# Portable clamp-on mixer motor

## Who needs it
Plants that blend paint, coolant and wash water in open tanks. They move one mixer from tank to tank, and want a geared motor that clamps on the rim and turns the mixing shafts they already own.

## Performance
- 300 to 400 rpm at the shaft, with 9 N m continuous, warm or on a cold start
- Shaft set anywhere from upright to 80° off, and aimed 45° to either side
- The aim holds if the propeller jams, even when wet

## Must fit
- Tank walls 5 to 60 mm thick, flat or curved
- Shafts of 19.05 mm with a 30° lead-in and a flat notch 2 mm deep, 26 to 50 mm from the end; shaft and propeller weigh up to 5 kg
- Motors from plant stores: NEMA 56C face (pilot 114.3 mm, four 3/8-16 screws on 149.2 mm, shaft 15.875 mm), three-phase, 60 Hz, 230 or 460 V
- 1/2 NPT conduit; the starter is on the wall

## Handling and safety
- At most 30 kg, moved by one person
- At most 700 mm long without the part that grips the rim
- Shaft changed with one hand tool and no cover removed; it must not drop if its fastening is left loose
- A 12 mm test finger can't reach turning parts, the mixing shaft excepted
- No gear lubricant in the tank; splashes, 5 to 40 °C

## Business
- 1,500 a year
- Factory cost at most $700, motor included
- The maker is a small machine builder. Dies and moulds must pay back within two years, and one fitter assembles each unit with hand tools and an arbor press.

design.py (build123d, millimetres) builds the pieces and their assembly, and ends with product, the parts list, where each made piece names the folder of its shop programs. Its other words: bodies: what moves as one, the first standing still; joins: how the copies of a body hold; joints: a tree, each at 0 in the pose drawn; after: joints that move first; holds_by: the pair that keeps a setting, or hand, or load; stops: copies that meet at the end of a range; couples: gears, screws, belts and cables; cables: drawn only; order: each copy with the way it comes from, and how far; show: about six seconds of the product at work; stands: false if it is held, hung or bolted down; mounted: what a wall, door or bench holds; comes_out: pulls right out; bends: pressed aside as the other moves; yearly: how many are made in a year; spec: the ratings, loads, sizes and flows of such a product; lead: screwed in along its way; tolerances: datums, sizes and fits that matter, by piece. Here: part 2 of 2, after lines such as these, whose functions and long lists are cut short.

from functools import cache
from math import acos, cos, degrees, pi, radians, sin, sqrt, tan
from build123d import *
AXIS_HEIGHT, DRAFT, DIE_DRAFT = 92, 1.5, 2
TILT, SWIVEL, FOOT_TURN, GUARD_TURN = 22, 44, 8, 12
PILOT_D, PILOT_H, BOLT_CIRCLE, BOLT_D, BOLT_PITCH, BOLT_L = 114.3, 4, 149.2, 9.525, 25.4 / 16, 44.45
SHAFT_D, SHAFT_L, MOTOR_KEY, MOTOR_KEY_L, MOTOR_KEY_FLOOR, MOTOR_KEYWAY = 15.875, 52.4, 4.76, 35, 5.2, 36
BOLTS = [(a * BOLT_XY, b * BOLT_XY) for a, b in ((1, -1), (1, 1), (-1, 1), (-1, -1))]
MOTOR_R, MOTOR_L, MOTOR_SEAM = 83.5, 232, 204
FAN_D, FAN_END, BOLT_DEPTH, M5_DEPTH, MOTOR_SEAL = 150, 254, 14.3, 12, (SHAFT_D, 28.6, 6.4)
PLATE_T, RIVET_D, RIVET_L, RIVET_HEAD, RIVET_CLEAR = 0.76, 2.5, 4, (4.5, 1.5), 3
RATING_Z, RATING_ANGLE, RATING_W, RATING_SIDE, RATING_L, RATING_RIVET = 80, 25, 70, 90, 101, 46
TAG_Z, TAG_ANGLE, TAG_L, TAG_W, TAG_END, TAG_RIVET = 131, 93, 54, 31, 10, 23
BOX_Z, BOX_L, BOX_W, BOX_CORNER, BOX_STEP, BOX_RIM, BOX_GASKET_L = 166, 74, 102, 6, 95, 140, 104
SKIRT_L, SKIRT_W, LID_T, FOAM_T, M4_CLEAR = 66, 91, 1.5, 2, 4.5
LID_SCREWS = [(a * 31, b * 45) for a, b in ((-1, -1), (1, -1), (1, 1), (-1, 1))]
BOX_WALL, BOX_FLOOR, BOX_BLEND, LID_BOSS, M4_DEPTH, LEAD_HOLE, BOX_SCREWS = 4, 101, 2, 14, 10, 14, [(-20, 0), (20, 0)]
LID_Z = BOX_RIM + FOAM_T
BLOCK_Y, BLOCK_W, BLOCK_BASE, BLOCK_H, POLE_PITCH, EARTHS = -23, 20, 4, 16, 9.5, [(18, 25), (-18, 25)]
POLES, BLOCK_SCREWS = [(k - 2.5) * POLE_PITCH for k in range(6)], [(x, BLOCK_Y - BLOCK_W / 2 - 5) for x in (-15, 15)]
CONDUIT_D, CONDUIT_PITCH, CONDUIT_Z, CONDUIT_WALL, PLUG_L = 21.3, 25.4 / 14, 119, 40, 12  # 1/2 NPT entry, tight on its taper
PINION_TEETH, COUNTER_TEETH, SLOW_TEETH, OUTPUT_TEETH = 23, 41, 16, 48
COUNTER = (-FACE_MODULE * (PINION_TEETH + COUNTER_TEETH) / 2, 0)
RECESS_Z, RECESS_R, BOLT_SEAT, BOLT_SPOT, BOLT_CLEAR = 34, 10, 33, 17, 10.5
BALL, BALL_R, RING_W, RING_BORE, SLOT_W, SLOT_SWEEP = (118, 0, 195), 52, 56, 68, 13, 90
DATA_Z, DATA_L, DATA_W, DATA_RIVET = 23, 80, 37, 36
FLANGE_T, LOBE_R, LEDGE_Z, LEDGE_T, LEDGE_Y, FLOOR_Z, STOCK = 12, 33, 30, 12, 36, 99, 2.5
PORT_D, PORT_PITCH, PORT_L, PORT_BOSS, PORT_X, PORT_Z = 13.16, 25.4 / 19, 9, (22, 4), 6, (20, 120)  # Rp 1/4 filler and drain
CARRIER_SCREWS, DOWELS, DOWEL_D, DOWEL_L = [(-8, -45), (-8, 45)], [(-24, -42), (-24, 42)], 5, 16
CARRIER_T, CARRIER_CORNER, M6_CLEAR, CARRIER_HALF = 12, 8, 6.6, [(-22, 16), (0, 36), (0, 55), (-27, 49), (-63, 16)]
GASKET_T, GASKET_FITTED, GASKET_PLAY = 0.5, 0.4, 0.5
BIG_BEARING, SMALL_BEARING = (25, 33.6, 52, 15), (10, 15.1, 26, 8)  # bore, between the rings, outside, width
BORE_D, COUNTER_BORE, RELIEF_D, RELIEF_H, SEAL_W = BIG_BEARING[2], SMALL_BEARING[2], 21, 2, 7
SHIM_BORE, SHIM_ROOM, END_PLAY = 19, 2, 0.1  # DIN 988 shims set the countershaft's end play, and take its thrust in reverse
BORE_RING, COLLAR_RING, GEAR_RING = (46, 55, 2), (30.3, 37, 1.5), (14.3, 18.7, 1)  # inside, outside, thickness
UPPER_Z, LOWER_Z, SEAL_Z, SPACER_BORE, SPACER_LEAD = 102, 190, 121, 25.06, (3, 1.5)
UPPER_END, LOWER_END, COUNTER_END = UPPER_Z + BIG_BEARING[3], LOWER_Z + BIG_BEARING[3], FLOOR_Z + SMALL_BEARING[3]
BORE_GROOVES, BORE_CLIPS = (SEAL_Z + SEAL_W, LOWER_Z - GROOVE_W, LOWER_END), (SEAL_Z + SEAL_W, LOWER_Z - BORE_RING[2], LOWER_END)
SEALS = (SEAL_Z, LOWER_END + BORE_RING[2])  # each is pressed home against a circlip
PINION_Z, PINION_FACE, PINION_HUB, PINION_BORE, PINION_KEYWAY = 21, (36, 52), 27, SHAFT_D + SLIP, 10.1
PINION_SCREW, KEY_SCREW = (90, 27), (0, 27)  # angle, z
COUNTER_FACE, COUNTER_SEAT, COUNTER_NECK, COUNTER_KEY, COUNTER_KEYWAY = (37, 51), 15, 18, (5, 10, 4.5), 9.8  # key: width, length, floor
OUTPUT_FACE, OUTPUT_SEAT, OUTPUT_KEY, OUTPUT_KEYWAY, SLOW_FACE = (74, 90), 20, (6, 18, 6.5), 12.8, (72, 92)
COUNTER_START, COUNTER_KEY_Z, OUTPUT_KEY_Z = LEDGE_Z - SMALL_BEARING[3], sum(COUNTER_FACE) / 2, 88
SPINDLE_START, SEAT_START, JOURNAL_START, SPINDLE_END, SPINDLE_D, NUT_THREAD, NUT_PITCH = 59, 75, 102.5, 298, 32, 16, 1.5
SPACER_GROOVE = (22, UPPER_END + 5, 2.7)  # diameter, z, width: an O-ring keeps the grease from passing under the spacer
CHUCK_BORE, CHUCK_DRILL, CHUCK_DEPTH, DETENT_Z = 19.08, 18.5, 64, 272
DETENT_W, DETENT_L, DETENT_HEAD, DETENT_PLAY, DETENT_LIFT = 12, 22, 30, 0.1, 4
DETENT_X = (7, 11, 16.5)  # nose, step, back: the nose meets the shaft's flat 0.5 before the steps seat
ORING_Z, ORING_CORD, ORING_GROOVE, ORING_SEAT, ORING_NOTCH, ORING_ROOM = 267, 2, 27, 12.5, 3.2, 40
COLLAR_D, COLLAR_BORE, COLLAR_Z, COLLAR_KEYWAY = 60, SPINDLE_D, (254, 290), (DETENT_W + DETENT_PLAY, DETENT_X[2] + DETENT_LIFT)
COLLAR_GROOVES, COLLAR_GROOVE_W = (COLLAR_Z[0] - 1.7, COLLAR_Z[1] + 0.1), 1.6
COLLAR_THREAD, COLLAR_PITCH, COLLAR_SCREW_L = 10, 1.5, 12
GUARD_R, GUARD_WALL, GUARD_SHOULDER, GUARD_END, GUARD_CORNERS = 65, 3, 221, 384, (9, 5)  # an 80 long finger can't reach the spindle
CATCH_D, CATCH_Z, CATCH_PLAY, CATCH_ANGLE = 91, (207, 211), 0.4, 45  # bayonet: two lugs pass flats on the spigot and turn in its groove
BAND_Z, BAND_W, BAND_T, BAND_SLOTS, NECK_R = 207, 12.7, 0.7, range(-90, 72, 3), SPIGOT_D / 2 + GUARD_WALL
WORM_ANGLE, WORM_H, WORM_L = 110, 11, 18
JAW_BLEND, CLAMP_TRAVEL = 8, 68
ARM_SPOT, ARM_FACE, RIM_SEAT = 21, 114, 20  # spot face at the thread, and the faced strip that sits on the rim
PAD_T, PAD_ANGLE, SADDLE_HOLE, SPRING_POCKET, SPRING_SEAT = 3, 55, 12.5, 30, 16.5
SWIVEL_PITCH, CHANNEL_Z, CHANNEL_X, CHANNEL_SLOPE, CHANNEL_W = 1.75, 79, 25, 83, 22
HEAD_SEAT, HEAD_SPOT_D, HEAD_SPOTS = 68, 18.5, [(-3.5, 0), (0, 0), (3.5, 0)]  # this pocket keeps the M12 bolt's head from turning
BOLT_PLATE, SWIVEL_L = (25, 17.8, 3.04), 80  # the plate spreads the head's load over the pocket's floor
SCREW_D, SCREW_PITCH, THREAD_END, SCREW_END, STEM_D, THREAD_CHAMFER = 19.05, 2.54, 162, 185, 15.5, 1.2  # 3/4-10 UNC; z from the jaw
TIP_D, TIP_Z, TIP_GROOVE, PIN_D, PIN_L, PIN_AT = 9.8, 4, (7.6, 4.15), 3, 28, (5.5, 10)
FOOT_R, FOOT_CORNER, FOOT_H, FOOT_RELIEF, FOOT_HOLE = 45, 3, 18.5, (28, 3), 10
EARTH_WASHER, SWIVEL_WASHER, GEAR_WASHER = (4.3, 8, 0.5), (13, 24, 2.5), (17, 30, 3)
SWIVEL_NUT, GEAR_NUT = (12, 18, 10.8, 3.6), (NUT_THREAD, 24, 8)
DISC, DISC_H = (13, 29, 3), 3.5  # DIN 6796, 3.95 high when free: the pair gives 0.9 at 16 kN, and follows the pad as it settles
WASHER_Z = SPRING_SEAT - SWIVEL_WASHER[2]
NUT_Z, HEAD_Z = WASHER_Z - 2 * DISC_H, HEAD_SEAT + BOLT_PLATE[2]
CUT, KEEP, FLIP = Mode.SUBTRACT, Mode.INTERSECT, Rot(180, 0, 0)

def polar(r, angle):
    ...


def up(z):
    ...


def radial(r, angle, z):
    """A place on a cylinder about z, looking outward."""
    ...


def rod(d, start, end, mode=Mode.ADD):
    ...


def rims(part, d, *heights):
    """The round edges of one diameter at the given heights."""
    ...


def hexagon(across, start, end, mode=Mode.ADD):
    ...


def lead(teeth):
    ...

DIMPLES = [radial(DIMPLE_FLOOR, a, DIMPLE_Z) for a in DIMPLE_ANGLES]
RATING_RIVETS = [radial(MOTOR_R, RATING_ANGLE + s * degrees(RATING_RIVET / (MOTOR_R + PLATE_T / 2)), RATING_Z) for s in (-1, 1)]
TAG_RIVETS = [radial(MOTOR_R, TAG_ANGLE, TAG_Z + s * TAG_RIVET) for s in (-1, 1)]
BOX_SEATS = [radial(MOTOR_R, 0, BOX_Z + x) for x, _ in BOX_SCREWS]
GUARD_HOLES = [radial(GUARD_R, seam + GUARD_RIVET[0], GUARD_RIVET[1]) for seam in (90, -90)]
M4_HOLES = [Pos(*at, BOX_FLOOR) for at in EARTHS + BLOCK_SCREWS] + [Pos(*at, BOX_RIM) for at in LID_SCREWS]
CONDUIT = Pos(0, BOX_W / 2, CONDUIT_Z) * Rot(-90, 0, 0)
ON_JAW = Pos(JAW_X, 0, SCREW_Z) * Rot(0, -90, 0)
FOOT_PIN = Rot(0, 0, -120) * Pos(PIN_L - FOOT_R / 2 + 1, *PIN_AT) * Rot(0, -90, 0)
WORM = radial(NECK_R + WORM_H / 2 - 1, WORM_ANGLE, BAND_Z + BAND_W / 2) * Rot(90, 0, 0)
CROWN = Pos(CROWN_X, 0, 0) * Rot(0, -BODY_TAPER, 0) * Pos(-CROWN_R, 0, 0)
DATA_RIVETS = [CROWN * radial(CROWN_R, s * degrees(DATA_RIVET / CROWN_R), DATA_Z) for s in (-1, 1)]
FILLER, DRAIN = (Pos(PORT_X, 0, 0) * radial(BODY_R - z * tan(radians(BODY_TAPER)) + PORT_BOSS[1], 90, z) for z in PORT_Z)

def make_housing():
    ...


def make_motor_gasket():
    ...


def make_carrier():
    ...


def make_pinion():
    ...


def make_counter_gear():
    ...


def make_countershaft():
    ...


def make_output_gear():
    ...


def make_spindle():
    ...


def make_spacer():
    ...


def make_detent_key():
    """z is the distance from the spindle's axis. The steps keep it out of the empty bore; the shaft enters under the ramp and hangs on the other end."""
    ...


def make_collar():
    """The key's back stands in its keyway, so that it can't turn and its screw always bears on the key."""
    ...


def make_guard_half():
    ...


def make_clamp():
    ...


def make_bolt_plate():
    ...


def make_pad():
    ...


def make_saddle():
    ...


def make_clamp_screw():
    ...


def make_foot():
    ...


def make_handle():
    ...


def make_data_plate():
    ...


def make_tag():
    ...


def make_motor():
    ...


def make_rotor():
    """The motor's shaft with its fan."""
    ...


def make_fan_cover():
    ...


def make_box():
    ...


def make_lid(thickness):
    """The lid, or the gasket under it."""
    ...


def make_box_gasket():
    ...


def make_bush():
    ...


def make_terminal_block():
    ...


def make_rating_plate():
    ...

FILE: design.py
# ---- Standard parts

def make_band():
    with BuildPart() as band:
        rod(2 * (NECK_R + BAND_T), BAND_Z, BAND_Z + BAND_W)
        with Locations(WORM):
            Box(BAND_W, WORM_H, WORM_L)
        rod(2 * NECK_R, 0, GUARD_END, CUT)
        with Locations(*[radial(NECK_R, -a, BAND_Z + BAND_W / 2) for a in BAND_SLOTS]):
            Box(BAND_W / 2, 1.1, 4, mode=CUT)
    return band.part


def make_worm():
    with BuildPart() as worm:
        hexagon(8, WORM_L / 2, WORM_L)
    return worm.part

def make_tube(inside, outside, height):
    with BuildPart() as tube:
        rod(outside, 0, height)
        if inside:
            rod(inside, 0, height, CUT)
    return tube.part


def make_circlip(inside, outside, thickness):
    with BuildPart() as ring:
        add(make_tube(inside, outside, thickness))
        Box(outside, inside / 6, 3 * thickness, align=(Align.MAX, Align.CENTER, Align.CENTER), mode=CUT)
    return ring.part


def make_seal(shaft, bore, width):
    with BuildPart() as seal:
        add(make_tube(shaft - 0.6, bore + 0.3, width))
        add(make_tube(shaft + 4, bore - 4, width - 2), mode=CUT)
    return seal.part


def make_oring(inside):
    with BuildPart() as ring:
        Torus((inside + ORING_CORD) / 2, ORING_CORD / 2)
    return ring.part


def make_disc_spring(inside, outside, thickness):
    with BuildPart() as disc:
        with BuildSketch(Plane.XZ):
            Polygon((inside / 2, 0), (outside / 2, DISC_H - thickness), (outside / 2, DISC_H), (inside / 2, thickness), align=None)
        revolve()
    return disc.part


def make_key(width, length, outline=SlotOverall):
    with BuildPart() as key:
        with BuildSketch():
            outline(length, width)
        extrude(amount=width)
    return key.part


def make_screw(d, length, head_d, head_h, socket=0.0):
    """A socket screw; with no head a set screw; with no socket a slotted pan head."""
    with BuildPart() as screw:
        rod(d, -length, 0)
        if head_h:
            rod(head_d, 0, head_h)
            fillet(rims(screw, head_d, head_h), d / 10 if socket else head_h * 0.6)
        if socket:
            hexagon(socket, head_h - min(d, length) / 2, head_h, CUT)
        else:
            with Locations((0, 0, head_h)):
                Box(head_d, 1.2, head_h, mode=CUT)
    return screw.part


def make_bolt(d, length, across, head_h):
    with BuildPart() as bolt:
        rod(d, -length, 0)
        hexagon(across, 0, head_h)
    return bolt.part


def make_nut(d, across, height, insert=0.0):
    with BuildPart() as nut:
        hexagon(across, 0, height)
        rod(across - 2, 0, height + insert)
        rod(d, 0, height + insert, CUT)
    return nut.part


def make_rivet(d, length, head_d, head_h, upset=False):
    with BuildPart() as rivet:
        rod(head_d, 0, head_h)
        fillet(rims(rivet, head_d, head_h), head_h - 0.1)
        rod(d, -length, 0)
        if upset:
            mirror(about=Plane.XY.offset(-length / 2))
    return rivet.part


# ---- Assembly

DRIVE = Pos(0, 0, AXIS_HEIGHT) * Rot(0, -90, 0)
LAY = DRIVE * Pos(COUNTER)
MOTOR = DRIVE * up(-GASKET_FITTED) * FLIP
BOX = Pos(GASKET_FITTED + BOX_Z, 0, AXIS_HEIGHT)
SADDLE = DRIVE * Pos(BALL) * Rot(0, TILT, 0)
CLAMP = SADDLE * Rot(0, 0, SWIVEL)
SCREW = CLAMP * ON_JAW
FOOT = SCREW * Rot(0, 0, FOOT_TURN)
CHUCK = DRIVE * radial(0, 0, DETENT_Z)
GUARDS = [DRIVE * Rot(0, 0, a - GUARD_TURN) for a in (0, 180)]


def point(frame, x=0.0, y=0.0, z=0.0):
    return list((frame * Pos(x, y, z)).position)


def way(frame):
    return list(frame.z_axis.direction)


def copies(name, count):
    return [f"{name}-{k + 1}" for k in range(count)]


def thread(d, pitch, length, place=Location(), male=True):
    return {"male": male, "d": d, "pitch": pitch, "from": point(place), "to": point(place, z=-length)}


if __name__ == "__main__":
    big_inner, big_outer = make_tube(*BIG_BEARING[:2], BIG_BEARING[3]), make_tube(*BIG_BEARING[1:])
    small_inner, small_outer = make_tube(*SMALL_BEARING[:2], SMALL_BEARING[3]), make_tube(*SMALL_BEARING[1:])

    guard_half, seal, disc = make_guard_half(), make_seal(SPINDLE_D, BORE_D, SEAL_W), make_disc_spring(*DISC)
    rivet, pan_screw = make_rivet(RIVET_D + 0.08, RIVET_L, *RIVET_HEAD), make_screw(4, 10, 8, 2.4)
    assembly = Compound(children=[
        DRIVE * make_housing(),  # Housing-1
        DRIVE * CROWN * up(DATA_Z) * make_data_plate(),  # Data plate-1
        DRIVE * FILLER * make_bolt(PORT_D, PORT_L, 17, 7),  # Vent plug-1
        DRIVE * DRAIN * make_screw(PORT_D, PORT_L, 0, 0, 7),  # Drain plug-1
        DRIVE * up(-(GASKET_T + GASKET_FITTED) / 2) * make_motor_gasket(),  # Motor gasket-1
        *[DRIVE * Pos(x, y, BOLT_SEAT) * make_screw(BOLT_D, BOLT_L, 14.3, BOLT_D, 7.9) for x, y in BOLTS],  # Motor screw
        MOTOR * make_motor(),  # Motor-1
        MOTOR * make_rotor(),  # Motor shaft-1
        MOTOR * up(-PILOT_H) * make_seal(*MOTOR_SEAL),  # Motor seal-1

        MOTOR * radial(MOTOR_KEY_FLOOR, 0, MOTOR_KEYWAY / 2 - SHAFT_L) * make_key(MOTOR_KEY, MOTOR_KEY_L, Rectangle),  # Motor key-1
        MOTOR * make_fan_cover(),  # Fan cover-1
        MOTOR * make_handle(),  # Handle-1
        *[MOTOR * place * make_screw(5, 10, 9.5, 3) for place in DIMPLES],  # Cover screw
        MOTOR * Rot(0, 0, RATING_ANGLE) * up(RATING_Z) * make_rating_plate(),  # Rating plate-1
        *[MOTOR * place * up(PLATE_T) * rivet for place in RATING_RIVETS],  # Plate rivet
        MOTOR * Rot(0, 0, TAG_ANGLE) * up(TAG_Z) * make_tag(),  # Tag-1
        *[place * up(PLATE_T) * rivet for place in [DRIVE * p for p in DATA_RIVETS] + [MOTOR * p for p in TAG_RIVETS]],  # Drive rivet
        MOTOR * up(BOX_Z) * make_box_gasket(),  # Box gasket-1
        BOX * make_box(),  # Terminal box-1
        *[BOX * Pos(x, y, BOX_FLOOR) * make_screw(5, 25, 8.5, 5, 4) for x, y in BOX_SCREWS],  # Box screw
        BOX * make_bush(),  # Lead grommet-1
        BOX * up(BOX_FLOOR) * make_terminal_block(),  # Terminal block-1
        *[BOX * Pos(x, y, BOX_FLOOR + BLOCK_BASE) * pan_screw for x, y in BLOCK_SCREWS],  # Block screw
        *[BOX * Pos(x, y, BOX_FLOOR) * make_tube(*EARTH_WASHER) for x, y in EARTHS],  # Earth washer
        *[BOX * Pos(x, y, BOX_FLOOR + EARTH_WASHER[2]) * pan_screw for x, y in EARTHS],  # Earth screw
        BOX * CONDUIT * make_screw(CONDUIT_D, PLUG_L, 0, 0, 9.5),  # Conduit plug-1
        BOX * up(BOX_RIM) * make_lid(FOAM_T),  # Lid gasket-1
        BOX * up(LID_Z) * make_lid(LID_T),  # Box lid-1
        *[BOX * Pos(x, y, LID_Z + LID_T) * pan_screw for x, y in LID_SCREWS],  # Lid screw
        DRIVE * make_pinion(),  # Pinion-1
        DRIVE * radial(SHAFT_D / 2 + 5, *PINION_SCREW) * make_screw(5, 5, 0, 0, 2.5),  # Pinion screw-1
        DRIVE * radial(MOTOR_KEY_FLOOR + MOTOR_KEY + 3, *KEY_SCREW) * make_screw(3, 3, 0, 0, 1.5),  # Key screw-1
        LAY * make_countershaft(),  # Countershaft-1
        LAY * make_counter_gear(),  # Counter gear-1
        LAY * radial(COUNTER_KEY[2], 0, COUNTER_KEY_Z) * make_key(*COUNTER_KEY[:2]),  # Counter key-1
        LAY * up(COUNTER_FACE[0] - GEAR_RING[2]) * make_circlip(*GEAR_RING),  # Gear circlip-1
        *[LAY * up(z) * small_inner for z in (FLOOR_Z, COUNTER_START)],  # Counter bearing inner
        *[LAY * up(z) * small_outer for z in (FLOOR_Z, COUNTER_START)],  # Counter bearing outer
        LAY * up(COUNTER_START - SHIM_ROOM) * make_tube(SHIM_BORE, COUNTER_BORE, SHIM_ROOM - END_PLAY),  # Shim set-1
        DRIVE * make_carrier(),  # Bearing carrier-1
        *[DRIVE * Pos(x, y, LEDGE_Z - DOWEL_L / 2) * make_tube(0, DOWEL_D, DOWEL_L) for x, y in DOWELS],  # Dowel
        *[DRIVE * Pos(x, y, LEDGE_Z - CARRIER_T) * FLIP * make_screw(6, 20, 10, 6, 5) for x, y in CARRIER_SCREWS],  # Carrier screw
        DRIVE * make_spindle(),  # Spindle-1
        DRIVE * make_spacer(),  # Spacer-1
        DRIVE * up(SPACER_GROOVE[1] + SPACER_GROOVE[2] / 2) * make_oring(SPACER_GROOVE[0]),  # Spacer O-ring-1
        DRIVE * make_output_gear(),  # Output gear-1
        DRIVE * radial(OUTPUT_KEY[2], 0, OUTPUT_KEY_Z) * make_key(*OUTPUT_KEY[:2]),  # Output key-1
        DRIVE * up(OUTPUT_FACE[0] - GEAR_WASHER[2]) * make_tube(*GEAR_WASHER),  # Gear washer-1
        DRIVE * up(OUTPUT_FACE[0] - GEAR_WASHER[2] - GEAR_NUT[2]) * make_nut(*GEAR_NUT),  # Gear nut-1
        DRIVE * up(UPPER_Z) * big_inner,  # Spindle bearing inner-1
        DRIVE * up(UPPER_Z) * big_outer,  # Spindle bearing outer-1
        DRIVE * up(LOWER_Z) * big_inner,  # Sealed bearing inner-1
        DRIVE * up(LOWER_Z) * big_outer,  # Sealed bearing outer-1
        *[DRIVE * up(z) * make_circlip(*BORE_RING) for z in BORE_CLIPS],  # Bore circlip
        *[DRIVE * up(z) * seal for z in SEALS],  # Lip seal
        CHUCK * make_detent_key(),  # Detent key-1
        DRIVE * up(ORING_Z) * make_oring(ORING_GROOVE),  # O-ring-1
        DRIVE * make_collar(),  # Lock collar-1
        CHUCK * up(DETENT_X[2] + COLLAR_SCREW_L) * make_screw(COLLAR_THREAD, COLLAR_SCREW_L, 0, 0, 5),  # Collar screw-1
        *[DRIVE * up(z + 0.05) * make_circlip(*COLLAR_RING) for z in COLLAR_GROOVES],  # Collar circlip
        *[place * guard_half for place in GUARDS],  # Guard half
        *[place * GUARD_HOLES[0] * up(0.2) * make_rivet(3, 3.2, 5.2, 1.8, True) for place in GUARDS],  # Guard rivet
        DRIVE * make_band(),  # Band clamp-1
        DRIVE * WORM * make_worm(),  # Band screw-1
        CLAMP * make_clamp(),  # Clamp body-1
        CLAMP * make_pad(),  # Isolator pad-1
        SADDLE * make_saddle(),  # Saddle-1
        CLAMP * up(HEAD_SEAT) * make_bolt_plate(),  # Bolt plate-1
        CLAMP * up(HEAD_Z) * make_bolt(12, SWIVEL_L, 18, 7.5),  # Swivel bolt-1
        CLAMP * up(WASHER_Z) * make_tube(*SWIVEL_WASHER),  # Swivel washer-1
        *[CLAMP * place * disc for place in (up(WASHER_Z) * FLIP, up(NUT_Z))],  # Disc spring
        CLAMP * up(NUT_Z) * FLIP * make_nut(*SWIVEL_NUT),  # Swivel nut-1
        SCREW * make_clamp_screw(),  # Clamp screw-1
        FOOT * make_foot(),  # Clamp foot-1
        FOOT * FOOT_PIN * make_tube(1.8, PIN_D + 0.08, PIN_L),  # Foot pin-1
    ])

GREEN, GREY = "#1f4030 paint", "#85878a paint"
GEAR_STEEL, CAST = "case-hardening steel 16MnCr5", "aluminium A356"  # housing, clamp body and saddle are A356-T6
MOTOR_TORQUE, STALL_TORQUE = 2050, 27  # N mm rated at the motor; N m at a jammed spindle
SWIVEL_TORQUE, CHUCK_TORQUE = 40, 12  # N m to tighten them: 16 kN on the pad, 6 kN on the key
MOTOR_NAME = "three-phase motor NEMA 56C, 230/460 V 370 W 1725 rpm, complete with shaft seal, fan, cover, terminal box and rating plate"
ON_MOTOR = ["Motor seal-1", "Rating plate-1", "Terminal box-1", "Box gasket-1", "Box lid-1", "Lid gasket-1", "Conduit plug-1", "Lead grommet-1",
            "Terminal block-1", *copies("Lid screw", 4),
            *[c for name in ("Plate rivet", "Box screw", "Block screw", "Earth screw", "Earth washer") for c in copies(name, 2)]]
NOSE, BACK, TOP = [-1, 0, 0], [1, 0, 0], [0, 0, 1]
EASED, TILT_RANGE, CLAMP_RANGE = {"swivel nut": -180}, [-TILT - 0.5, SLOT_SWEEP - TILT + 0.5], [0, 360 * CLAMP_TRAVEL / SCREW_PITCH]
CATCH_TURN, CHUCK_OPEN = CATCH_ANGLE + GUARD_TURN, 360 * DETENT_LIFT / COLLAR_PITCH
LEDGE, SEAT_FLOOR = (DOWELS[0][0] + 7, DOWELS[0][1], LEDGE_Z), (COUNTER[0], (COUNTER_BORE + RELIEF_D) / 4)
JOURNALS = [(0, BIG_BEARING[0] / 2, z + 2) for z in (UPPER_Z, LOWER_Z)]
# Linked for 460 V: T1 to T3 meet the three lines, T4 to T6 meet T7 to T9. For 230 V, T7 to T9 join the lines and T4 to T6 each other
TERMINALS = [(x, BLOCK_Y + side * BLOCK_W / 4, BOX_FLOOR + BLOCK_H - 4) for side, poles in ((1, POLES), (-1, POLES[3:])) for x in poles]


def made(folder, material, finish, **more):
    return {"folder": folder, "material": material, "finish": finish, **more}


def bought(name, material, finish=None, **more):
    return {"bought": name, "material": material, "finish": finish or material, **more}


def put(names, origin, travel, **more):
    return {"put": [names] if isinstance(names, str) else names, "from": origin, "travel": travel, **more}


def core(finish, start, end):
    """A lead from the motor, up through the grommet and down to its terminal."""
    top, across = BOX_FLOOR + BLOCK_H, Vector(end[:2]) - Vector(start)
    middle = Vector(start) + across / 2
    return {"d": 2.5, "finish": finish, "through": [
        ["drive", point(BOX, *start, MOTOR_R - 8), TOP], ["drive", point(BOX, *start, top), TOP],
        ["drive", point(BOX, middle.X, middle.Y, top + 12), list(across.normalized())], ["drive", point(BOX, *end), [0, 0, -1]]]}


def drawing(datums, *features):
    return {"general": "ISO 2768-mK", "datums": datums, "features": features}


def fit(at, size="H7", position=0.05):
    return {"at": at, "size": size, "position": position, "ra": 0.8}


def depth(at):
    return {"at": at, "place": 0.1}


product = {
    "name": "Portable clamp-on mixer drive",
    "yearly": 1500,
    "pieces": {
        "Housing": made("housing", CAST, GREEN),
        "Data plate": made("data_plate", "stainless steel 304", "stainless steel"),
        "Motor gasket": made("motor_gasket", "card", "#30302c card"),  # oil-proof gasket paper
        "Handle": made("handle", "mild steel S235", GREEN),
        "Tag": made("tag", "brass C260", "brass"),
        "Pinion": made("pinion", GEAR_STEEL, "steel"),
        "Countershaft": made("countershaft", GEAR_STEEL, "steel"),
        "Counter gear": made("counter_gear", GEAR_STEEL, "steel"),
        "Output gear": made("output_gear", GEAR_STEEL, "steel"),
        "Bearing carrier": made("bearing_carrier", "aluminium 6061-T6", "aluminium"),
        "Spindle": made("spindle", "stainless steel 316", "stainless steel"),
        "Spacer": made("spacer", "steel C45", "steel"),
        "Detent key": made("detent_key", "stainless steel 420", "stainless steel"),
        "Lock collar": made("lock_collar", "stainless steel 303", "stainless steel"),
        "Guard half": made("guard_half", "PP", "#e0a810 plastic"),
        "Clamp body": made("clamp_body", CAST, GREY, threads=[thread(SCREW_D, SCREW_PITCH, 24, ON_JAW * up(ARM_FACE), False)]),
        "Isolator pad": made("isolator_pad", "rubber NBR", "black rubber"),  # 90 Shore A; the bolt presses it with 5 MPa
        "Saddle": made("saddle", CAST, GREY),
        "Bolt plate": made("bolt_plate", "mild steel S235", "zinc steel"),
        "Clamp screw": made("clamp_screw", "steel C45", "zinc steel", threads=[thread(SCREW_D, SCREW_PITCH, THREAD_END - FOOT_H, up(THREAD_END))]),
        "Clamp foot": made("clamp_foot", "cast steel", "cast iron"),  # the finish is grey phosphate, oiled
        # Switch, fuses and overload relay are in the starter on the wall, whose cable takes the conduit plug's place
        "Motor": bought(MOTOR_NAME, "steel", GREEN, grams=12000, threads=[
            *[thread(BOLT_D, BOLT_PITCH, BOLT_DEPTH, Pos(x, y, BOLT_DEPTH), False) for x, y in BOLTS],
            *[thread(5, 0.8, M5_DEPTH, place, False) for place in DIMPLES + BOX_SEATS]]),
        "Motor shaft": bought(MOTOR_NAME, "steel"),
        "Fan cover": bought(MOTOR_NAME, "steel", GREEN),
        "Motor seal": bought(MOTOR_NAME, "rubber NBR", "black rubber"),
        "Rating plate": bought(MOTOR_NAME, "stainless steel"),
        "Plate rivet": bought(MOTOR_NAME, "stainless steel"),
        "Terminal box": bought(MOTOR_NAME, "aluminium", GREEN, threads=[
            thread(CONDUIT_D, CONDUIT_PITCH, PLUG_L, CONDUIT, False), *[thread(4, 0.7, M4_DEPTH, place, False) for place in M4_HOLES]]),
        "Box lid": bought(MOTOR_NAME, "steel", GREEN),
        "Box screw": bought(MOTOR_NAME, "steel", "zinc steel", threads=[thread(5, 0.8, 25)]),
        **{name: bought(MOTOR_NAME, "steel", "zinc steel", threads=[thread(4, 0.7, 10)]) for name in ("Lid screw", "Block screw", "Earth screw")},
        **{name: bought(MOTOR_NAME, "foam", "#1f4030 rubber") for name in ("Box gasket", "Lid gasket")},
        "Earth washer": bought(MOTOR_NAME, "spring steel", "zinc steel"),
        "Conduit plug": bought(MOTOR_NAME, "steel", "zinc steel", threads=[thread(CONDUIT_D, CONDUIT_PITCH, PLUG_L)]),
        "Lead grommet": bought(MOTOR_NAME, "rubber NBR", "black rubber"),
        "Terminal block": bought(MOTOR_NAME, "bakelite", "black plastic"),
        "Motor key": bought("square key 4.76 x 4.76 x 35", "steel"),
        "Motor screw": bought("socket cap screw 3/8-16 x 1.75 in, thread lock", "stainless steel", threads=[thread(BOLT_D, BOLT_PITCH, BOLT_L)]),
        "Cover screw": bought("slotted pan head screw M5x10, thread lock", "steel", GREEN, threads=[thread(5, 0.8, 10)]),
        "Drive rivet": bought("round head grooved pin ISO 8746 2.5 x 4", "stainless steel"),
        "Vent plug": bought("pressure relief vent plug R 1/4, opens at 0.1 bar", "steel", "zinc steel", threads=[thread(PORT_D, PORT_PITCH, PORT_L)]),
        "Drain plug": bought("socket plug DIN 906 R 1/4", "steel", "zinc steel", threads=[thread(PORT_D, PORT_PITCH, PORT_L)]),
        "Pinion screw": {"bought": "ISO4026 M5x5 thread lock"},
        "Key screw": {"bought": "ISO4026 M3x3 thread lock"},
        "Counter key": bought("parallel key DIN 6885 A 5 x 5 x 10", "steel"),
        "Output key": bought("parallel key DIN 6885 A 6 x 6 x 18", "steel"),
        "Gear circlip": bought("circlip DIN 471 15 x 1", "spring steel", "blackened steel", flexible=True),
        "Bore circlip": bought("circlip DIN 472 52 x 2", "spring steel", "blackened steel", flexible=True),
        "Collar circlip": bought("circlip DIN 471 32 x 1.5", "stainless spring steel", "stainless steel", flexible=True),
        **{f"{name} bearing {ring}": bought(f"BEARING {kind}", "steel")
           for name, kind in (("Counter", "6000 2RS C3"), ("Spindle", "6205"), ("Sealed", "6205 2RS")) for ring in ("inner", "outer")},
        "Shim set": bought(f"shim rings DIN 988 {SHIM_BORE} x {COUNTER_BORE}, chosen at assembly for {END_PLAY} +/- 0.05 of end play", "steel"),
        "Dowel": {"bought": "ISO2338 5x16"},
        "Carrier screw": {"bought": "ISO4762 M6x20 thread lock"},
        "Gear washer": {"bought": "ISO7089 M16"},

        "Gear nut": {"bought": "ISO4035 M16x1.5 thread lock"},
        "Lip seal": bought("shaft lip seal 32 x 52 x 7 with dust lip, DIN 3760 AS", "rubber NBR", "black rubber"),
        "Spacer O-ring": bought("ORING 22x2", "rubber NBR", "black rubber"),
        "O-ring": bought("O-ring 23 x 2, stretched to 27", "rubber NBR", "black rubber"),  # it seals nothing, but presses the key in with 3 N
        "Collar screw": bought("ISO4026 M10x12 thread lock", "stainless steel"),  # a nylon patch, which bears being eased
        "Guard rivet": bought("RIVET 3x3.2", "aluminium"),  # semi-tubular, to spare the plastic
        **{name: bought("worm-drive hose clamp 91-114", "stainless steel") for name in ("Band clamp", "Band screw")},
        "Swivel bolt": {"bought": "ISO4017 M12x80"},
        "Swivel washer": {"bought": "ISO7089 M12"},
        "Disc spring": bought("conical spring washer DIN 6796 M12", "spring steel", "zinc steel"),  # zinc flake
        "Swivel nut": {"bought": "ISO7040 M12"},
        "Foot pin": bought("spring pin ISO 8752 3 x 28", "spring steel", "blackened steel"),
    },

    "bodies": {
        "clamp": ["Clamp body-1", "Isolator pad-1", "Bolt plate-1"],
        "bolt": ["Swivel bolt-1"],
        "screw": ["Clamp screw-1"],
        "foot": ["Clamp foot-1", "Foot pin-1"],
        "nut": ["Swivel nut-1"],
        "saddle": ["Saddle-1", "Swivel washer-1", *copies("Disc spring", 2)],
        "drive": ["Housing-1", "Data plate-1", "Vent plug-1", "Drain plug-1", "Motor gasket-1", "Motor-1", *ON_MOTOR, "Fan cover-1", "Handle-1",
                  "Tag-1", "Bearing carrier-1", "Shim set-1", "Spindle bearing outer-1", "Sealed bearing outer-1",
                  *copies("Drive rivet", 4), *copies("Motor screw", 4), *copies("Cover screw", 3), *copies("Bore circlip", 3),
                  *[c for name in ("Dowel", "Carrier screw", "Counter bearing outer", "Lip seal") for c in copies(name, 2)]],
        "guard": ["Band clamp-1", *copies("Guard half", 2), *copies("Guard rivet", 2)],
        "worm": ["Band screw-1"],
        "rotor": ["Motor shaft-1", "Motor key-1", "Pinion-1", "Pinion screw-1", "Key screw-1"],
        "counter": ["Countershaft-1", "Counter gear-1", "Counter key-1", "Gear circlip-1", *copies("Counter bearing inner", 2)],
        "spindle": ["Spindle-1", "Spacer-1", "Spacer O-ring-1", "Output gear-1", "Output key-1", "Gear washer-1", "Gear nut-1", "O-ring-1",
                    "Spindle bearing inner-1", "Sealed bearing inner-1", "Lock collar-1", *copies("Collar circlip", 2)],
        "set screw": ["Collar screw-1"],
        "key": ["Detent key-1"],
    },
    "joins": [
        ["Handle-1", "Fan cover-1", "weld"],  # spot welds
        *[[rivet, "Housing-1" if k < 2 else "Motor-1", "press"] for k, rivet in enumerate(copies("Drive rivet", 4))],
        *[[rivet, "Motor-1", "press"] for rivet in copies("Plate rivet", 2)],
        *[[name, "Housing-1", "press"] for name in copies("Dowel", 2) + copies("Lip seal", 2)],
        *[[name, "Countershaft-1", "press"] for name in copies("Counter bearing inner", 2)],  # the press bears on inner rings only
        *[[name, "Spindle-1", "press"] for name in ("Spindle bearing inner-1", "Sealed bearing inner-1")],
        *[["Band clamp-1", name, "clamp"] for name in copies("Guard half", 2)],
        ["Foot pin-1", "Clamp foot-1", "press"],
    ],
    "joints": [
        {"name": "clamp screw", "type": "screw", "on": "clamp", "moves": "screw", "at": point(SCREW, z=100), "axis": way(SCREW),
         "pitch": SCREW_PITCH, "range": CLAMP_RANGE},
        {"name": "foot", "type": "hinge", "on": "screw", "moves": "foot", "at": point(SCREW, z=FOOT_H), "axis": way(SCREW)},
        # The slack that half a turn of the nut gives; with the nut off, the bolt comes right out
        {"name": "swivel bolt", "type": "slide", "on": "clamp", "moves": "bolt", "at": point(CLAMP, z=HEAD_Z), "axis": way(CLAMP),
         "range": [0, SWIVEL_PITCH / 2], "after": EASED, "holds_by": ["Swivel nut-1", "Disc spring-2"]},
        {"name": "swivel nut", "type": "screw", "on": "bolt", "moves": "nut", "at": point(CLAMP), "axis": way(CLAMP), "pitch": SWIVEL_PITCH,
         "range": [-3600, 0], "comes_out": True},
        # The clamp's arm meets the guard unless it is tilted or turned away from it
        {"name": "swivel", "type": "hinge", "on": "clamp", "moves": "saddle", "at": point(CLAMP), "axis": way(CLAMP),
         "after": {**EASED, "tilt": 50}, "holds_by": ["Isolator pad-1", "Housing-1"]},
        {"name": "tilt", "type": "hinge", "on": "saddle", "moves": "drive", "at": point(SADDLE), "axis": [0, -1, 0],
         "range": TILT_RANGE, "after": {**EASED, "swivel": SWIVEL - 180}, "holds_by": ["Saddle-1", "Housing-1"]},
        {"name": "motor", "type": "hinge", "on": "drive", "moves": "rotor", "at": point(DRIVE), "axis": NOSE},
        {"name": "countershaft", "type": "hinge", "on": "drive", "moves": "counter", "at": point(LAY, z=FLOOR_Z), "axis": NOSE},
        {"name": "spindle", "type": "hinge", "on": "drive", "moves": "spindle", "at": point(DRIVE, z=LOWER_Z), "axis": NOSE},
        {"name": "guard", "type": "turn-slide", "on": "drive", "moves": "guard", "at": point(DRIVE, z=BAND_Z), "axis": NOSE,
         "range": [0, 100], "comes_out": True, "after": {"band screw": 720, "guard.turn": CATCH_TURN}, "holds_by": ["Guard half-1", "Housing-1"]},
        {"name": "band screw", "type": "hinge", "on": "guard", "moves": "worm", "at": point(DRIVE * WORM), "axis": way(DRIVE * WORM),
         "holds_by": ["Band screw-1", "Band clamp-1"]},
        # Tight, the screw clamps the key on the shaft's flat; eased three turns, it lets the shaft in, and out again with a twist
        {"name": "collar screw", "type": "screw", "on": "spindle", "moves": "set screw", "at": point(CHUCK, z=COLLAR_KEYWAY[1]), "axis": TOP,
         "pitch": COLLAR_PITCH, "range": [0, 3400], "comes_out": True},
        {"name": "detent", "type": "slide", "on": "spindle", "moves": "key", "at": point(CHUCK), "axis": TOP,
         "range": [0, DETENT_LIFT], "after": {"collar screw": CHUCK_OPEN}, "holds_by": ["O-ring-1", "Detent key-1"]},
    ],
    "couples": [
        {"follows": "countershaft", "drive": "motor", "ratio": -PINION_TEETH / COUNTER_TEETH, "between": ["Counter gear-1", "Pinion-1"]},
        {"follows": "spindle", "drive": "countershaft", "ratio": -SLOW_TEETH / OUTPUT_TEETH, "between": ["Output gear-1", "Countershaft-1"]},
    ],
    "stops": [
        *[{"joint": "clamp screw", "at": at, "between": ["Clamp foot-1", "Clamp body-1"]} for at in CLAMP_RANGE],
        *[{"joint": "tilt", "at": at, "between": ["Housing-1", "Swivel bolt-1"]} for at in TILT_RANGE],
        {"joint": "detent", "at": 0, "between": ["Detent key-1", "Spindle-1"]},
        {"joint": "detent", "at": DETENT_LIFT, "between": ["Detent key-1", "Lock collar-1"]},
    ],
    "bends": [["O-ring-1", "Detent key-1"]],
    "cables": [  # the motor's nine leads and its frame's earth; the second earth screw is the supply's
        *[core("black rubber", polar(4, 40 * k), end) for k, end in enumerate(TERMINALS)],
        core("#3c9a30 rubber", (0, 0), (EARTHS[0][0] - 5, EARTHS[0][1], BOX_FLOOR))],
    "order": [
        {"put": ["Housing-1"]},
        put("Data plate-1", TOP, 20),
        *[put(f"Drive rivet-{k + 1}", way(DRIVE * place), 15) for k, place in enumerate(DATA_RIVETS)],
        put("Drain plug-1", way(DRAIN), 20),
        put("Bore circlip-1", BACK, 140),
        put("Lip seal-1", BACK, 130),
        put("Bore circlip-2", NOSE, 50),
        {"group": "spindle", "steps": [
            {"put": ["Spindle-1"]},
            put(["Sealed bearing inner-1", "Sealed bearing outer-1"], BACK, 160),
            put("Spacer O-ring-1", BACK, 80),
            put("Spacer-1", BACK, 140)]},
        put("@spindle", NOSE, 200),
        put("Bore circlip-3", NOSE, 110),
        put("Lip seal-2", NOSE, 100),  # packed with grease, and over a fitting sleeve, which covers the slot, the grooves and the spanner flats
        put(["Spindle bearing inner-1", "Spindle bearing outer-1"], BACK, 120),
        {"put": ["Output key-1"], "path": [[0, 0, 6], [110, 0, 0]]},
        put("Output gear-1", BACK, 110),
        put("Gear washer-1", BACK, 90),
        put("Gear nut-1", BACK, 90),
        {"group": "counter", "steps": [
            {"put": ["Countershaft-1"]},
            put("Counter key-1", TOP, 15),
            put("Counter gear-1", BACK, 40),
            put("Gear circlip-1", BACK, 25),
            put(["Counter bearing inner-1", "Counter bearing outer-1"], NOSE, 20),
            put(["Counter bearing inner-2", "Counter bearing outer-2"], BACK, 20)]},
        {"put": ["@counter"], "path": [[8.5, 0, 0], [0, 0, -4], [110, 0, 0]], "lead": -lead(SLOW_TEETH), "at": point(LAY)},
        put(copies("Dowel", 2), BACK, 50),
        put("Shim set-1", BACK, 30),
        put("Bearing carrier-1", BACK, 40),
        put(copies("Carrier screw", 2), BACK, 50),
        put("Motor gasket-1", BACK, 20),
        {"group": "cover", "steps": [{"put": ["Fan cover-1"]}, put("Handle-1", BACK, 50)]},  # off the motor, to be welded and coated
        {"group": "motor", "steps": [
            {"put": ["Motor-1", "Motor shaft-1", *ON_MOTOR]},
            put("Motor key-1", TOP, 15),
            put("Pinion-1", NOSE, 40),
            put("Pinion screw-1", way(DRIVE * radial(0, *PINION_SCREW)), 15),
            put("Key screw-1", TOP, 15),
            put("@cover", BACK, 50),
            *[put(f"Cover screw-{k + 1}", way(MOTOR * place), 20) for k, place in enumerate(DIMPLES)],
            put("Tag-1", way(MOTOR * radial(0, TAG_ANGLE, 0)), 20),
            *[put(f"Drive rivet-{k + 3}", way(MOTOR * place), 15) for k, place in enumerate(TAG_RIVETS)]]},
        put("@motor", BACK, 60, lead=lead(PINION_TEETH), at=point(DRIVE)),
        put(copies("Motor screw", 4), NOSE, 170),
        # First 1.25 litres of NLGI 00 fluid gear grease go in here: nose down, it stands 5 under the hole and covers both meshes
        put("Vent plug-1", way(FILLER), 20),
        put("Collar circlip-1", NOSE, 60),
        put("Detent key-1", TOP, 15),
        put("O-ring-1", NOSE, 45),
        put("Lock collar-1", NOSE, 55),
        put("Collar circlip-2", NOSE, 20),
        put("Collar screw-1", TOP, 20),
        {"group": "guard", "steps": [
            {"put": ["Guard half-1"]},
            put("Guard half-2", way(GUARDS[1] * radial(0, 0, 0)), 30),
            *[put(f"Guard rivet-{k + 1}", way(place * GUARD_HOLES[0]), 15) for k, place in enumerate(GUARDS)],
            put(["Band clamp-1", "Band screw-1"], BACK, 25)]},
        put("@guard", NOSE, 110, turn={"at": point(DRIVE), "axis": NOSE, "angle": CATCH_TURN}),
        {"group": "clamp", "steps": [
            {"put": ["Clamp body-1"]},
            put("Bolt plate-1", way(CLAMP), 120),
            put("Swivel bolt-1", way(CLAMP), 200),
            put("Clamp foot-1", way(CLAMP * radial(0, -90, 0)), 100),
            put("Clamp screw-1", way(SCREW), 130),
            put("Foot pin-1", way(FOOT * FOOT_PIN), 32),
            put("Isolator pad-1", way(CLAMP * FLIP), 40)]},
        put("Saddle-1", [0, -1, 0], 70),
        put("@clamp", way(CLAMP), 60),
        *[{"put": [name], "path": [list(Vector(way(CLAMP)) * (HEAD_Z - SWIVEL_L - z - 1)), [0, -60, 0]]} for name, z in (
            ("Swivel washer-1", SPRING_SEAT), ("Disc spring-1", WASHER_Z), ("Disc spring-2", WASHER_Z - DISC_H), ("Swivel nut-1", NUT_Z))],
    ],
    "show": [
        {"move": {"clamp screw": 5400, "band screw": 720, "guard.turn": CATCH_TURN}, "seconds": 0.9},
        {"move": {"guard.slide": 95}, "seconds": 0.5},
        {"move": {"motor": 3600}, "seconds": 2, "steady": True},
        {"move": {"guard.slide": 0, **EASED}, "seconds": 0.6},
        {"move": {"tilt": 65, "guard.turn": 0, "band screw": 0}, "seconds": 1.2},
        {"move": {"swivel": -30}, "seconds": 0.8},
        {"move": {"swivel nut": 0, "clamp screw": 720}, "seconds": 0.8},
    ],
    "spec": {
        "size": [700, None, None], "grams": 22000, "volts": 460, "watts": 370, "rpm": 1725,
        "mates": [["Terminal box-1", "1/2 NPT"], ["Housing-1", f"PCD {BOLT_CIRCLE}"]],
        "work": [{"drive": "motor", "by": "motor", "out": "spindle", "travel": 67, "newtons": 9000, "rated": MOTOR_TORQUE}],
        "loads": [{"joint": "spindle", "newton_metres": STALL_TORQUE}, {"joint": "clamp screw", "newton_metres": 25}, {"joint": "tilt", "newton_metres": 70},
                  {"joint": "swivel nut", "newton_metres": SWIVEL_TORQUE}, {"joint": "collar screw", "newton_metres": CHUCK_TORQUE},
                  {"on": "Handle-1", "newtons": 250, "way": BACK},
                  *[{"in": name, "bar": 0.2} for name in ("Housing-1", "Terminal box-1")]],  # shut-in air, warmed by 60 K; nothing flows
    },
    "tolerances": {
        "Housing": drawing([LEDGE, (PILOT_D / 2, 0, 2), (*DOWELS[0], LEDGE_Z + 2)], fit((PILOT_D / 2, 0, 2)),
                           *[fit((BORE_D / 2, 0, z + 2)) for z in (UPPER_Z, LOWER_Z)], fit((*COUNTER, FLOOR_Z + 2)),
                           *[{"at": (*at, LEDGE_Z + 2), "position": 0.025} for at in DOWELS], depth((*SEAT_FLOOR, COUNTER_END))),
        "Bearing carrier": drawing([LEDGE, *[(*at, LEDGE_Z - 2) for at in DOWELS]], fit((*COUNTER, LEDGE_Z - 2)),
                                   *[fit((*at, LEDGE_Z - 2), position=0.025) for at in DOWELS], depth((*SEAT_FLOOR, COUNTER_START - SHIM_ROOM))),
        "Countershaft": drawing([(0, COUNTER_SEAT / 2 - 1, FLOOR_Z), (0, SMALL_BEARING[0] / 2, FLOOR_Z + 2)], depth((0, COUNTER_SEAT / 2 - 1, LEDGE_Z)),
                                *[fit((0, SMALL_BEARING[0] / 2, z + 2), "js5", 0.02) for z in (COUNTER_START, FLOOR_Z)]),
        "Spindle": drawing(JOURNALS, *[fit(at, "js5", 0.02) for at in JOURNALS]),
        "Pinion": drawing([(0, PINION_HUB / 2 - 1, PINION_Z), (0, PINION_BORE / 2, PINION_FACE[0])], fit((0, PINION_BORE / 2, PINION_FACE[0]))),
    },
    "stands": False,
    "mounted": ["Clamp body-1"],
}
